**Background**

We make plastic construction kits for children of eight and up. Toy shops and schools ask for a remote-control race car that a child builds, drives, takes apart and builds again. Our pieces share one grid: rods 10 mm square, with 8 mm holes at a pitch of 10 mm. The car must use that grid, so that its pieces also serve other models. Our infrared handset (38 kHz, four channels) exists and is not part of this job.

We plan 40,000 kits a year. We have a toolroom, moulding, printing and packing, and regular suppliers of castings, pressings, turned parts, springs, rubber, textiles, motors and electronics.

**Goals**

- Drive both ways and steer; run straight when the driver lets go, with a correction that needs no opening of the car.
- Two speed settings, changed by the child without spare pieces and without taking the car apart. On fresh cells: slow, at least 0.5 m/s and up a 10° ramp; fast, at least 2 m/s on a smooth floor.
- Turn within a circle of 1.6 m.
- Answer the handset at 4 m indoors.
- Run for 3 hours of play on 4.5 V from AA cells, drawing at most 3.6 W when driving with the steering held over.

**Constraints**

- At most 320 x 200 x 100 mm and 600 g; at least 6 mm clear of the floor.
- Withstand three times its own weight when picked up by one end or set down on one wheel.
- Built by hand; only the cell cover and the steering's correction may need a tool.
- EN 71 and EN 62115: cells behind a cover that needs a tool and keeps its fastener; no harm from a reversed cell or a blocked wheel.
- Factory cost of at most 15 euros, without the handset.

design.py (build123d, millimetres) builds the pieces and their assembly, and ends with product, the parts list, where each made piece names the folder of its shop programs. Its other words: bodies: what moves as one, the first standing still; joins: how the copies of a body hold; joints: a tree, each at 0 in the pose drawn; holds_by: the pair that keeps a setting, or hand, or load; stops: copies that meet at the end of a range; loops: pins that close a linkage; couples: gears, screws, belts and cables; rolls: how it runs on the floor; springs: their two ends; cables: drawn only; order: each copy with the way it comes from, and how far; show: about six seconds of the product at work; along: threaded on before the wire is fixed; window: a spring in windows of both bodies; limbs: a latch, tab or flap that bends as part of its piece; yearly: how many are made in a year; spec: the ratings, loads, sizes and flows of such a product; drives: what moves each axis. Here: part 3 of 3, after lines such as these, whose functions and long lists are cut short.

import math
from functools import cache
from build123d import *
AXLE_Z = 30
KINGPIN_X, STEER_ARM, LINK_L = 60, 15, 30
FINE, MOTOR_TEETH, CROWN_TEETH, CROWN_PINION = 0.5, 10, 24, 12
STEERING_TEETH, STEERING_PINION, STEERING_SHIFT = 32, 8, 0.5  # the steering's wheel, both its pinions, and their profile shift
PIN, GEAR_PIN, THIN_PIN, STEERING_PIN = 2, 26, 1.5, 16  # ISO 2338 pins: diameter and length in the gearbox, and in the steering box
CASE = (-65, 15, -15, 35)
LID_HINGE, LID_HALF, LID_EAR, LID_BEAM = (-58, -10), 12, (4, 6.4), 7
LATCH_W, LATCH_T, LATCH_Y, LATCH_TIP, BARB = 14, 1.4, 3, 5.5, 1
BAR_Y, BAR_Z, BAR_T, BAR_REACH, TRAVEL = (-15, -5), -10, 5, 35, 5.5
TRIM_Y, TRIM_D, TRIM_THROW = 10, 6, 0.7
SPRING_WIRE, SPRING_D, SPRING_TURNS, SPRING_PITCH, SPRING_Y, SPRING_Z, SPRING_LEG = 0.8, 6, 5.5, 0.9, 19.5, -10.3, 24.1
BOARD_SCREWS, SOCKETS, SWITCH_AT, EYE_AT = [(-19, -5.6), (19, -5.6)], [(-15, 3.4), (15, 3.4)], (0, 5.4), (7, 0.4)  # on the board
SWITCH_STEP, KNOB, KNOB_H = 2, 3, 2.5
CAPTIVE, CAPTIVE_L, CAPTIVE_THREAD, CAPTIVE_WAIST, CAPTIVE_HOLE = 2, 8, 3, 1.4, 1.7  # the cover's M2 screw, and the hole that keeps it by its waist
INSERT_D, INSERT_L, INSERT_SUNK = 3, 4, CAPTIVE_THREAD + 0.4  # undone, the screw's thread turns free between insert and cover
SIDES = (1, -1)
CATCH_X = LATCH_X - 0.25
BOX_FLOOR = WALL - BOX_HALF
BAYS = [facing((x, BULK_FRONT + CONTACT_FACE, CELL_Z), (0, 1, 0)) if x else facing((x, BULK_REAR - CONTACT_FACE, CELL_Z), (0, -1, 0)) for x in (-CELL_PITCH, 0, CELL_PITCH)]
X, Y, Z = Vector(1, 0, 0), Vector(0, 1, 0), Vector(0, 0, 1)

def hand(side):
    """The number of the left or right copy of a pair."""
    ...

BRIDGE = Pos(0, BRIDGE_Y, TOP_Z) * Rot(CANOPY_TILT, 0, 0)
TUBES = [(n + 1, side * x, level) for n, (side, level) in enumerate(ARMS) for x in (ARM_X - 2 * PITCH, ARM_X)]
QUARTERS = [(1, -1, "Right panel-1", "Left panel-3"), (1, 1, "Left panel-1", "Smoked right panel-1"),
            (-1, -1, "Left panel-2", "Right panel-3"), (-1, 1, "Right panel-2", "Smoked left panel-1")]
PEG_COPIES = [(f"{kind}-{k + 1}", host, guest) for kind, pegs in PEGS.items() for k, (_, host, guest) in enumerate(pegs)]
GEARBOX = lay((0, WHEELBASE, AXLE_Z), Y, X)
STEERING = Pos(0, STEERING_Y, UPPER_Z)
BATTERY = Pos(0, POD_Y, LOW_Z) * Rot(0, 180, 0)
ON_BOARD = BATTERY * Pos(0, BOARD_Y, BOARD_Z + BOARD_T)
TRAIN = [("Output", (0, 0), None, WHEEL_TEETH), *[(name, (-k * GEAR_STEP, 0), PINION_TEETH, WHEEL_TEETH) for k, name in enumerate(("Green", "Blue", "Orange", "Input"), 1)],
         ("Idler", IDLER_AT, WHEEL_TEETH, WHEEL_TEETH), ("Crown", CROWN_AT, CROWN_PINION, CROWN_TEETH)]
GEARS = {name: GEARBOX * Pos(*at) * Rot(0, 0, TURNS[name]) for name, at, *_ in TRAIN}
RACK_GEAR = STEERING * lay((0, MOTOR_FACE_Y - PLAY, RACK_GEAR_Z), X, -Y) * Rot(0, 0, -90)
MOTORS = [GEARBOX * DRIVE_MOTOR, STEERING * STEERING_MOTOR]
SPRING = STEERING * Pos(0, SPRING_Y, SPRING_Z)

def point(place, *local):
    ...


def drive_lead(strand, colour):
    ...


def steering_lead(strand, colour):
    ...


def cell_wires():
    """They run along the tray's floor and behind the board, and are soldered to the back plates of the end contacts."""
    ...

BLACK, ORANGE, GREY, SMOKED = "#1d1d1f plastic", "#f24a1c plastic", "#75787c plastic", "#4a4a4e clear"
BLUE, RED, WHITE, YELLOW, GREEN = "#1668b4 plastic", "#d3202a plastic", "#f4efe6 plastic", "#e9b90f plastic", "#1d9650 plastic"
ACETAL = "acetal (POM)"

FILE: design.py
MADE = [
    ("ABS", BLACK, "Long frame", "Square frame", "Rod 9", "Round rod 7", "Round rod 3", "Flat rod 7", "Two to one", "Tube", "Gearbox left", "Gearbox right", "Gearbox lid",
     "Steering base", "Steering top", "Battery tray", "Battery cover", "Receiver cap"),
    ("ABS", ORANGE, "Cross rod 5", "Cross rod 3", "Arm", "Left panel", "Right panel", "Nose panel", "Winglet"), ("PA6", ORANGE, "Link"),
    ("ABS", GREY, "Grey rod 5", "Grey rod 3", "Dual rod", "Angle converter"),
    ("ABS", WHITE, "Rim"), ("TPE", "black rubber", "Tyre"),
    ("PC", SMOKED, "Smoked left panel", "Smoked right panel", "Canopy"),
    (ACETAL, BLUE, "Short peg"), (ACETAL, RED, "Long peg"), (ACETAL, "#e5341c plastic", "Knuckle"),
    (ACETAL, BLACK, "Steering bar", "Trim screw"), ("PA6", BLACK, "Front axle", "Rear axle"),
    (ACETAL, YELLOW, "Output gear", "Output pinion", "Input gear", "Crown gear"), ("PA6", YELLOW, "Idler gear"),
    ("PA6", GREEN, "Green gear"), (ACETAL, BLUE, "Blue gear"), ("PA6", "#f58a4b plastic", "Orange gear"),
    ("PA6", WHITE, "Steering gear"), (ACETAL, WHITE, "Motor pinion", "Steering pinion"), ("free-cutting steel 11SMnPb30", "steel", "Output shaft"), ("spring steel", "nickel", "Cell spring"),
    ("phosphor bronze", "nickel", "Bridge contact", "End contact"), ("stainless spring steel 301", "stainless steel", "Centring spring"), ("FR4", "green", "Receiver board"),
]
MOTOR = "brushed DC motor, 130 size, 3-6 V, 13000 rpm and 0.08 A idle, 1.5 mNm rated, 4 mNm and 1.3 A stalled, knurled shaft, with suppression capacitor"
SWITCH = "slide switch 2P5T with detent, 6 V 3 A"
PIECES = {name: {"folder": name.lower().replace(" ", "_"), "material": material, "finish": finish} for material, finish, *names in MADE for name in names} | {
    "Motor can": {"bought": MOTOR, "finish": "zinc steel", "material": "steel", "grams": 16},
    "Motor shaft": {"bought": MOTOR, "finish": "steel", "material": "steel", "grams": 0.9},
    "Channel switch": {"bought": SWITCH, "finish": "zinc steel", "grams": 1},
    "Switch slider": {"bought": SWITCH, "finish": BLACK, "grams": 0.2},
    "Socket": {"bought": "round 2-pin board socket, keyed, 3 A", "finish": BLACK, "grams": 0.7},
    "Plug": {"bought": "round 2-pin plug, keyed, 3 A, moulded on a coiled twin lead", "finish": WHITE, "grams": 4},
    "Infrared eye": {"bought": "infrared receiver module TSOP38238, 38 kHz, 2.5-5.5 V, legs formed to 90 degrees", "finish": "#2a1420 plastic", "grams": 0.4},
    "Cell": {"bought": "CELL AA", "grams": 23}, "Gear pin": {"bought": f"ISO2338 {PIN}x{GEAR_PIN}"}, "Steering pin": {"bought": f"ISO2338 {THIN_PIN}x{STEERING_PIN}"},
    "Captive screw": {"bought": "captive pan-head screw M2 x 8, cross recess, waisted shank", "finish": "zinc steel", "material": "steel", "grams": 0.25,
                      "threads": [{"male": True, "d": CAPTIVE, "pitch": 0.4, "from": [0, 0, CAPTIVE_THREAD - CAPTIVE_L], "to": [0, 0, -CAPTIVE_L]}]},
    "Cover insert": {"bought": f"INSERT M{CAPTIVE}x{INSERT_L}"},
    "Long screw": {"bought": "TAPPING 2.2x16"}, "Screw": {"bought": "TAPPING 2.2x9.5"}}
for name in ("Bridge contact", "End contact", "Centring spring"):
    PIECES[name]["flexible"] = True


def copies(name, *numbers):
    return [f"{name}-{n}" for n in numbers]


def pegs_for(*guests):
    return [name for name, _, guest in PEG_COPIES if guest in guests]


def step(names, way=None, travel=30):
    return {"put": [names] if isinstance(names, str) else names} | ({} if way is None else {"from": list(way), "travel": travel})


def moves(names, *path):
    return step(names) | {"path": [list(move) for move in path]}


def group(name, *steps):
    return {"group": name, "steps": list(steps)}


def motor_group(n, pinion):
    way = MOTORS[n - 1].z_axis.direction
    return group(f"motor {n}", step([f"Motor can-{n}", f"Motor shaft-{n}"]), step(pinion, way, 12))


def contact_steps(n, clip):
    return [group(f"contact {n}", step(clip), step(f"Cell spring-{n}", (BATTERY * BAYS[n - 1]).z_axis.direction)), step(f"@contact {n}", -Z)]


def side_group(side):
    n, inward = hand(side), X * -side
    greys, foot = [f"Grey rod 5-{n}", f"Grey rod 3-{n}"], f"Cross rod 3-{n + 4}"
    return group(f"side {n}", step(f"Long frame-{n}"), step(f"Square frame-{n}", Y), step(pegs_for(foot), Y), step(foot, Y),
                 step([*pegs_for(*greys), pegs_for("Cross rod 5-2")[n - 1]], inward), step(greys, inward))


def corner_steps(side):
    n = hand(side)
    return [group(f"knuckle {n}", step(f"Knuckle-{n}"), step(f"Front axle-{n}", X * -side, 40)), step(f"@knuckle {n}", -Y, 50),
            step(f"Arm-{2 * n - 1}", -Z), step(f"Arm-{2 * n}", Z)]


def body_steps(side):
    n, out = hand(side), X * side
    stay, wing = f"Flat rod 7-{n + 1}", f"Winglet-{n}"
    steps = [step(pegs_for(stay, wing), out), step(stay, out), step(wing, out, 60), moves(f"Two to one-{n}", out * -6, Z * 40)]
    for k, (pod_side, _, upper, lower) in enumerate(QUARTERS, 1):
        if pod_side == side:
            steps += [step(pegs_for(upper, lower), out), group(f"pod {k}", step(lower), step(f"Cross rod 3-{k}", Z), step(upper, Z)), step(f"@pod {k}", out, 60)]
    steps += [step(pegs_for(f"Grey rod 3-{n + 2}"), out), step(f"Grey rod 3-{n + 2}", out), step(f"Rear axle-{n}", out, 80)]
    for k in (n, n + 2):
        steps += [group(f"wheel {k}", step(f"Rim-{k}"), step(f"Tyre-{k}", -out)), step(f"@wheel {k}", out, 50)]
    return steps


SPRUNG = [(1, "Bridge contact-1"), (2, "Bridge contact-2"), (3, "End contact-2")]  # each cell's spring, and the contact that it is soldered to
UP, AFT = BRIDGE.z_axis.direction, BRIDGE.y_axis.direction

# The exchange gears go in with the open shell, as at the works; the builder changes them through the lid. Leads and wires are soldered
# on and laid in before each box is shut, and have no steps of their own; nor has the silicone grease on all teeth, journals, pins, balls and the bar
# The captive screw is wound through the cover's narrow hole once, and stays on the cover from then on.
ORDER = [
    step("Long frame-2"), *side_group(-1)["steps"][1:],
    group("gearbox", step("Gearbox left-1"), step(copies("Gear pin", 1, 2, 3), -X), step("Output gear-1", -X, 40), step("Output shaft-1", -X), step("Green gear-1", -X), step("Output pinion-1", -X),
          *[step(f"{name} gear-1", -X) for name in ("Input", "Blue", "Orange", "Idler", "Crown")], motor_group(1, "Motor pinion-1"), step("@motor 1", -X),
          step("Gearbox lid-1", -X) | {"turn": {"at": point(GEARBOX, *LID_HINGE, 0), "axis": [-1, 0, 0], "angle": 45}},
          step("Gearbox right-1", -X), step(copies("Long screw", 1, 2, 3, 4), -X)),
    step("@gearbox", X, 60),
    group("battery box", step("Battery tray-1"), step("Cover insert-1", -Z), step("End contact-1", -Z), *[s for n, clip in SPRUNG for s in contact_steps(n, clip)],
          group("receiver", step("Receiver board-1"), step([*copies("Socket", 1, 2), "Infrared eye-1"], Z), step(["Channel switch-1", "Switch slider-1"], -Z)),
          step("@receiver", -Z), step("Receiver cap-1", -Z), step(copies("Screw", 5, 6), Z)),
    step("@battery box", X, 60),
    group("bridge", step("Cross rod 5-2"), step(pegs_for("Cross rod 5-3"), -UP), step("Cross rod 5-3", -UP), step(pegs_for("Angle converter-1"), UP)),
    step("@bridge", X, 60), side_group(1), step("@side 1", X, 60),
    step(copies("Round rod 7", 1, 2), -Y), step(pegs_for(*copies("Dual rod", 1, 2), "Cross rod 5-1", *copies("Nose panel", 1, 2)), -Y),
    group("front",
          step("Steering base-1"), step("Trim screw-1", Z), step("Steering bar-1", Z), step("Centring spring-1", Z), step("Steering gear-1", Z), step("Steering pin-1", -Y),
          motor_group(2, "Steering pinion-1"), step("@motor 2", Z), step("Steering top-1", Z), step(copies("Screw", 1, 2, 3, 4), -Z),
          step(copies("Link", 1, 2), -Y), step(copies("Dual rod", 1, 2), -Z), step("Cross rod 5-1", Z), step(copies("Rod 9", 1, 2), -Y),
          *corner_steps(1), *corner_steps(-1), step(copies("Tube", *range(1, 9)), -Y), step(pegs_for(*copies("Round rod 3", 1, 2)), -Y), step(copies("Round rod 3", 1, 2), -Y)),
    step("@front", -Y, 60), step(copies("Plug", 1, 2), Z, 40),
    *[moves(f"Nose panel-{n}", Y * -6, Z * 50) for n in (1, 2)], step("Flat rod 7-1", -Z),
    group("canopy", step("Angle converter-1"), step("Round rod 3-3", -AFT), step(pegs_for("Canopy-1"), -AFT), step(pegs_for("Canopy-2"), AFT), step("Canopy-1", -AFT), step("Canopy-2", AFT)),
    step("@canopy", UP, 40), *body_steps(1), *body_steps(-1),
    step(copies("Cell", 1, 2, 3), -Z), moves("Battery cover-1", Y * -2, Z * -20), step("Captive screw-1", -Z)]

PRESSED = [(name, piece) for name, *pieces in PEG_COPIES for piece in pieces]
PRESSED += [(f"Tube-{k}", piece) for k, (arm_n, _, level) in enumerate(TUBES, 1) for piece in (f"Arm-{arm_n}", f"Rod 9-{1 + (level > 0)}")]
PRESSED += [(f"Cross rod 3-{k}", panel) for k, (_, _, *panels) in enumerate(QUARTERS, 1) for panel in panels]
PRESSED += [(f"Rim-{k}", f"Tyre-{k}") for k in range(1, 5)] + [(f"Gear pin-{k}", "Gearbox left-1") for k in (1, 2, 3)]
PRESSED += [("Steering top-1", "Cross rod 5-1"), ("Steering base-1", "Rod 9-2"), ("Steering pin-1", "Steering base-1"), ("Angle converter-1", "Round rod 3-3")]
PRESSED += [("Output shaft-1", "Output gear-1"), ("Output shaft-1", "Output pinion-1"), ("Rear axle-1", "Output gear-1"), ("Rear axle-2", "Output pinion-1"),
            ("Motor shaft-1", "Motor pinion-1"), ("Motor shaft-2", "Steering pinion-1"), ("Cover insert-1", "Battery tray-1")]
for n, shell in ((1, "Gearbox left-1"), (2, "Gearbox right-1")):
    PRESSED += [(f"Long frame-{n}", piece) for piece in (f"Square frame-{n}", "Round rod 7-1", "Round rod 7-2", "Battery tray-1")]
    PRESSED += [(shell, piece) for piece in (f"Grey rod 5-{n}", f"Grey rod 3-{n}", f"Cross rod 3-{n + 4}")]
    PRESSED += [(f"Dual rod-{n}", "Rod 9-1"), (f"Dual rod-{n}", "Steering base-1"), (f"Nose panel-{n}", "Flat rod 7-1"), (f"Two to one-{n}", f"Winglet-{n}"),
                (f"Two to one-{n}", f"Flat rod 7-{n + 1}"), (f"Front axle-{n}", f"Rim-{n}"), (f"Rear axle-{n}", f"Rim-{n + 2}"), (f"Plug-{n}", f"Socket-{n}")]

HANDS = (("left", 1, 1), ("right", -1, 2))
RACK_RATIO = math.degrees(2 / (FINE * STEERING_PINION))  # degrees of the steering gear for a millimetre of the bar
LID_OPEN, LATCH_OPEN = 101, 6.5


def hinge(name, moves, at, axis, on="chassis", **more):
    return {"name": name, "type": "hinge", "on": on, "moves": moves, "at": list(at), "axis": list(axis), **more}


product = {
    "name": "Buildable remote-control race car",
    "yearly": 40000,
    "pieces": PIECES,
    "bodies": {
        "chassis": ["Long frame-1"],
        "rear axle": ["Output gear-1", "Output pinion-1", "Output shaft-1", *copies("Rear axle", 1, 2), *copies("Rim", 3, 4), *copies("Tyre", 3, 4)],
        **{f"{name.lower()} gear": [f"{name} gear-1"] for name, *_ in TRAIN[1:]},
        "drive rotor": ["Motor shaft-1", "Motor pinion-1"], "steering rotor": ["Motor shaft-2", "Steering pinion-1"],
        "steering gear": ["Steering gear-1"], "bar": ["Steering bar-1"], "trim screw": ["Trim screw-1"], "lid": ["Gearbox lid-1"], "slider": ["Switch slider-1"],
        **{f"{side} {body}": [f"{name}-{n}" for name in names] for side, _, n in HANDS
           for body, *names in (("knuckle", "Knuckle"), ("link", "Link"), ("wheel", "Front axle", "Rim", "Tyre"))}},
    "joins": [
        *[[a, b, "press"] for a, b in PRESSED],
        *[[clip, "Battery tray-1", "clamp"] for clip in (*copies("Bridge contact", 1, 2), *copies("End contact", 1, 2))],
        *[[f"Cell spring-{n}", clip, "solder"] for n, clip in SPRUNG],
        *[[part, "Receiver board-1", "solder"] for part in (*copies("Socket", 1, 2), "Channel switch-1", "Infrared eye-1")]],
    "joints": [
        hinge("drive", "rear axle", GEARBOX.position, X),
        *[hinge(f"{name.lower()} gear", f"{name.lower()} gear", GEARS[name].position, X) for name, *_ in TRAIN[1:]],
        hinge("drive rotor", "drive rotor", MOTORS[0].position, -Y),
        {"name": "steering", "type": "slide", "on": "chassis", "moves": "bar", "at": point(STEERING, 0, sum(BAR_Y) / 2, BAR_Z), "axis": [1, 0, 0], "range": [-TRAVEL, TRAVEL]},
        hinge("steering gear", "steering gear", RACK_GEAR.position, -Y),
        hinge("steering rotor", "steering rotor", MOTORS[1].position, -Y),
        *[hinge(f"{side} kingpin", f"{side} knuckle", (s * KINGPIN_X, 0, AXLE_Z), Z) for side, s, _ in HANDS],
        *[{"name": f"{side} link", "type": "ball", "on": "bar", "moves": f"{side} link", "at": [s * (KINGPIN_X - LINK_L), STEER_ARM, AXLE_Z], "axis": [1, 0, 0]} for side, s, _ in HANDS],
        *[hinge(f"{side} wheel", f"{side} wheel", (s * KINGPIN_X, 0, AXLE_Z), X, on=f"{side} knuckle") for side, s, _ in HANDS],
        # The trim screw's throw lies inside its friction circle, so the spring can't turn it.
        hinge("trim", "trim screw", point(STEERING, 0, TRIM_Y, BOX_FLOOR), Z, holds_by=["Trim screw-1", "Steering base-1"]),
        hinge("lid", "lid", point(GEARBOX, *LID_HINGE, 0), -X, range=[0, LID_OPEN], lifted=True, after={"latch": LATCH_OPEN}, holds_by=["latch", "Gearbox left-1"]),
        {"name": "channel", "type": "slide", "on": "chassis", "moves": "slider", "at": point(ON_BOARD, *SWITCH_AT, 3), "axis": [1, 0, 0],
         "range": [-2 * SWITCH_STEP, 2 * SWITCH_STEP], "holds_by": ["Switch slider-1", "Channel switch-1"]}],
    "limbs": [{"name": "latch", "of": "Gearbox lid-1", "box": [[CATCH_X - BARB - 0.5, LID_HINGE[1] + 0.5, -LATCH_W], [CASE[1] + 1, LATCH_TIP + 1, LATCH_W]],
               "at": point(GEARBOX, CASE[1] - LATCH_T / 2, LID_HINGE[1] + 0.5, 0), "axis": [-1, 0, 0], "range": [0, LATCH_OPEN]}],
    "stops": [*[{"joint": "steering", "at": s * TRAVEL, "between": ["Steering bar-1", "Steering base-1"]} for s in SIDES],
              *[{"joint": "channel", "at": s * 2 * SWITCH_STEP, "between": ["Switch slider-1", "Channel switch-1"]} for s in SIDES],
              {"joint": "lid", "at": LID_OPEN, "between": ["Gearbox lid-1", "Receiver cap-1"]}],
    "loops": [{"between": [f"{side} link", f"{side} knuckle"], "at": [s * KINGPIN_X, STEER_ARM, AXLE_Z], "axis": [0, 0, 1], "type": "ball"} for side, s, _ in HANDS],
    "couples": [
        *[{"follows": f"{mate.lower()} gear", "drive": "drive" if name == "Output" else f"{name.lower()} gear", "ratio": -count / mate_count, "between": [f"{mate} gear-1", f"{name} gear-1"]}
          for (name, _, _, count), (mate, _, mate_count, _) in zip(TRAIN, TRAIN[1:])],
        {"follows": "drive rotor", "drive": "crown gear", "ratio": CROWN_TEETH / MOTOR_TEETH, "between": ["Motor pinion-1", "Crown gear-1"]},
        {"follows": "steering gear", "drive": "steering", "ratio": RACK_RATIO, "between": ["Steering gear-1", "Steering bar-1"]},
        {"follows": "steering rotor", "drive": "steering gear", "ratio": -STEERING_TEETH / STEERING_PINION, "between": ["Steering pinion-1", "Steering gear-1"]}],
    # Drive: 64 to 1 at 70 %, greased. Steering: 4 to 1 on a pinion of 4 mm at 85 %, greased.
    "drives": [{"joint": "drive", "by": ["Motor can-1", "Motor shaft-1"], "rated": 0.067, "peak": 0.18, "speed": 1200},
               {"joint": "steering", "by": ["Motor can-2", "Motor shaft-2"], "rated": 2.5, "peak": 6.8, "speed": 100}],
    "rolls": {"along": [0, -1, 0], "wheels": [["left wheel", "Tyre-1"], ["right wheel", "Tyre-2"], ["drive", "Tyre-3"], ["drive", "Tyre-4"]], "driven_by": "drive"},
    "springs": [{"copy": "Centring spring-1", "from": ["chassis", point(SPRING, -SPRING_D / 2, -SPRING_LEG, SPRING_TURNS * SPRING_PITCH)],
                 "to": ["bar", point(SPRING, SPRING_D / 2, -SPRING_LEG, 0)], "window": True}],
    # Supply: three AA cells, 4.5 V, 2.6 A with both motors stalled. The red and black wires run from the end contacts to J3; then the resettable fuse F1 (holds 1.5 A)
    #   against shorts, and one pole of the channel switch SW1, whose off position is the only stop. Ribs keep a reversed cell out of the circuit.
    # Logic rail: 4.3 V, 3 mA, behind the diode D1; C1 holds it up for 30 ms when a knock lifts a cell off its contact.
    # The drive motor is a dynamo when the car is pushed; the 5.1 V Zener diode D2, behind the switch, keeps that from U1 and U2.
    # Drive motor: resettable fuse F2 (holds 0.5 A, trips at 1 A), bridge Q1 to Q4, socket J1, rear coiled lead, 1.3 A stalled.
    # Steering motor: fuse F3 of the same size, bridge Q5 to Q8, socket J2, front coiled lead, 1.3 A stalled; after 0.2 s it is held at lock with 0.35 A, which is 0.4 W.
    # Each gate has its own pin of the controller U1, which leaves a dead time, and lets an idle motor coast.
    # The shunt R4 gives U1 the current, read in the steering's pulses and pauses; U1 cuts a motor that draws over 0.7 A for 1 s, whichever socket it is in.
    # Infrared eye U2 and the switch's second pole: inputs of U1, on the board. No brakes, no encoders; its program is left out
    "cables": [*[lead(strand, colour) for lead in (drive_lead, steering_lead) for strand, colour in ((1, "white"), (-1, "#d9777c"))], *cell_wires()],
    "order": ORDER,
    "show": [{"move": {"drive": 360}, "seconds": 1.5}, {"move": {"steering": TRAVEL, "drive": 450}, "seconds": 1}, {"move": {"steering": -TRAVEL, "drive": 600}, "seconds": 1.5},
             {"move": {"steering": 0, "drive": 680}, "seconds": 0.7}, {"move": {"drive": 0}, "seconds": 1.8}],
    "spec": {"grams": 520, "size": [174, 280, 87], "volts": 4.5, "watts": 3.6, "run_hours": 3},
}
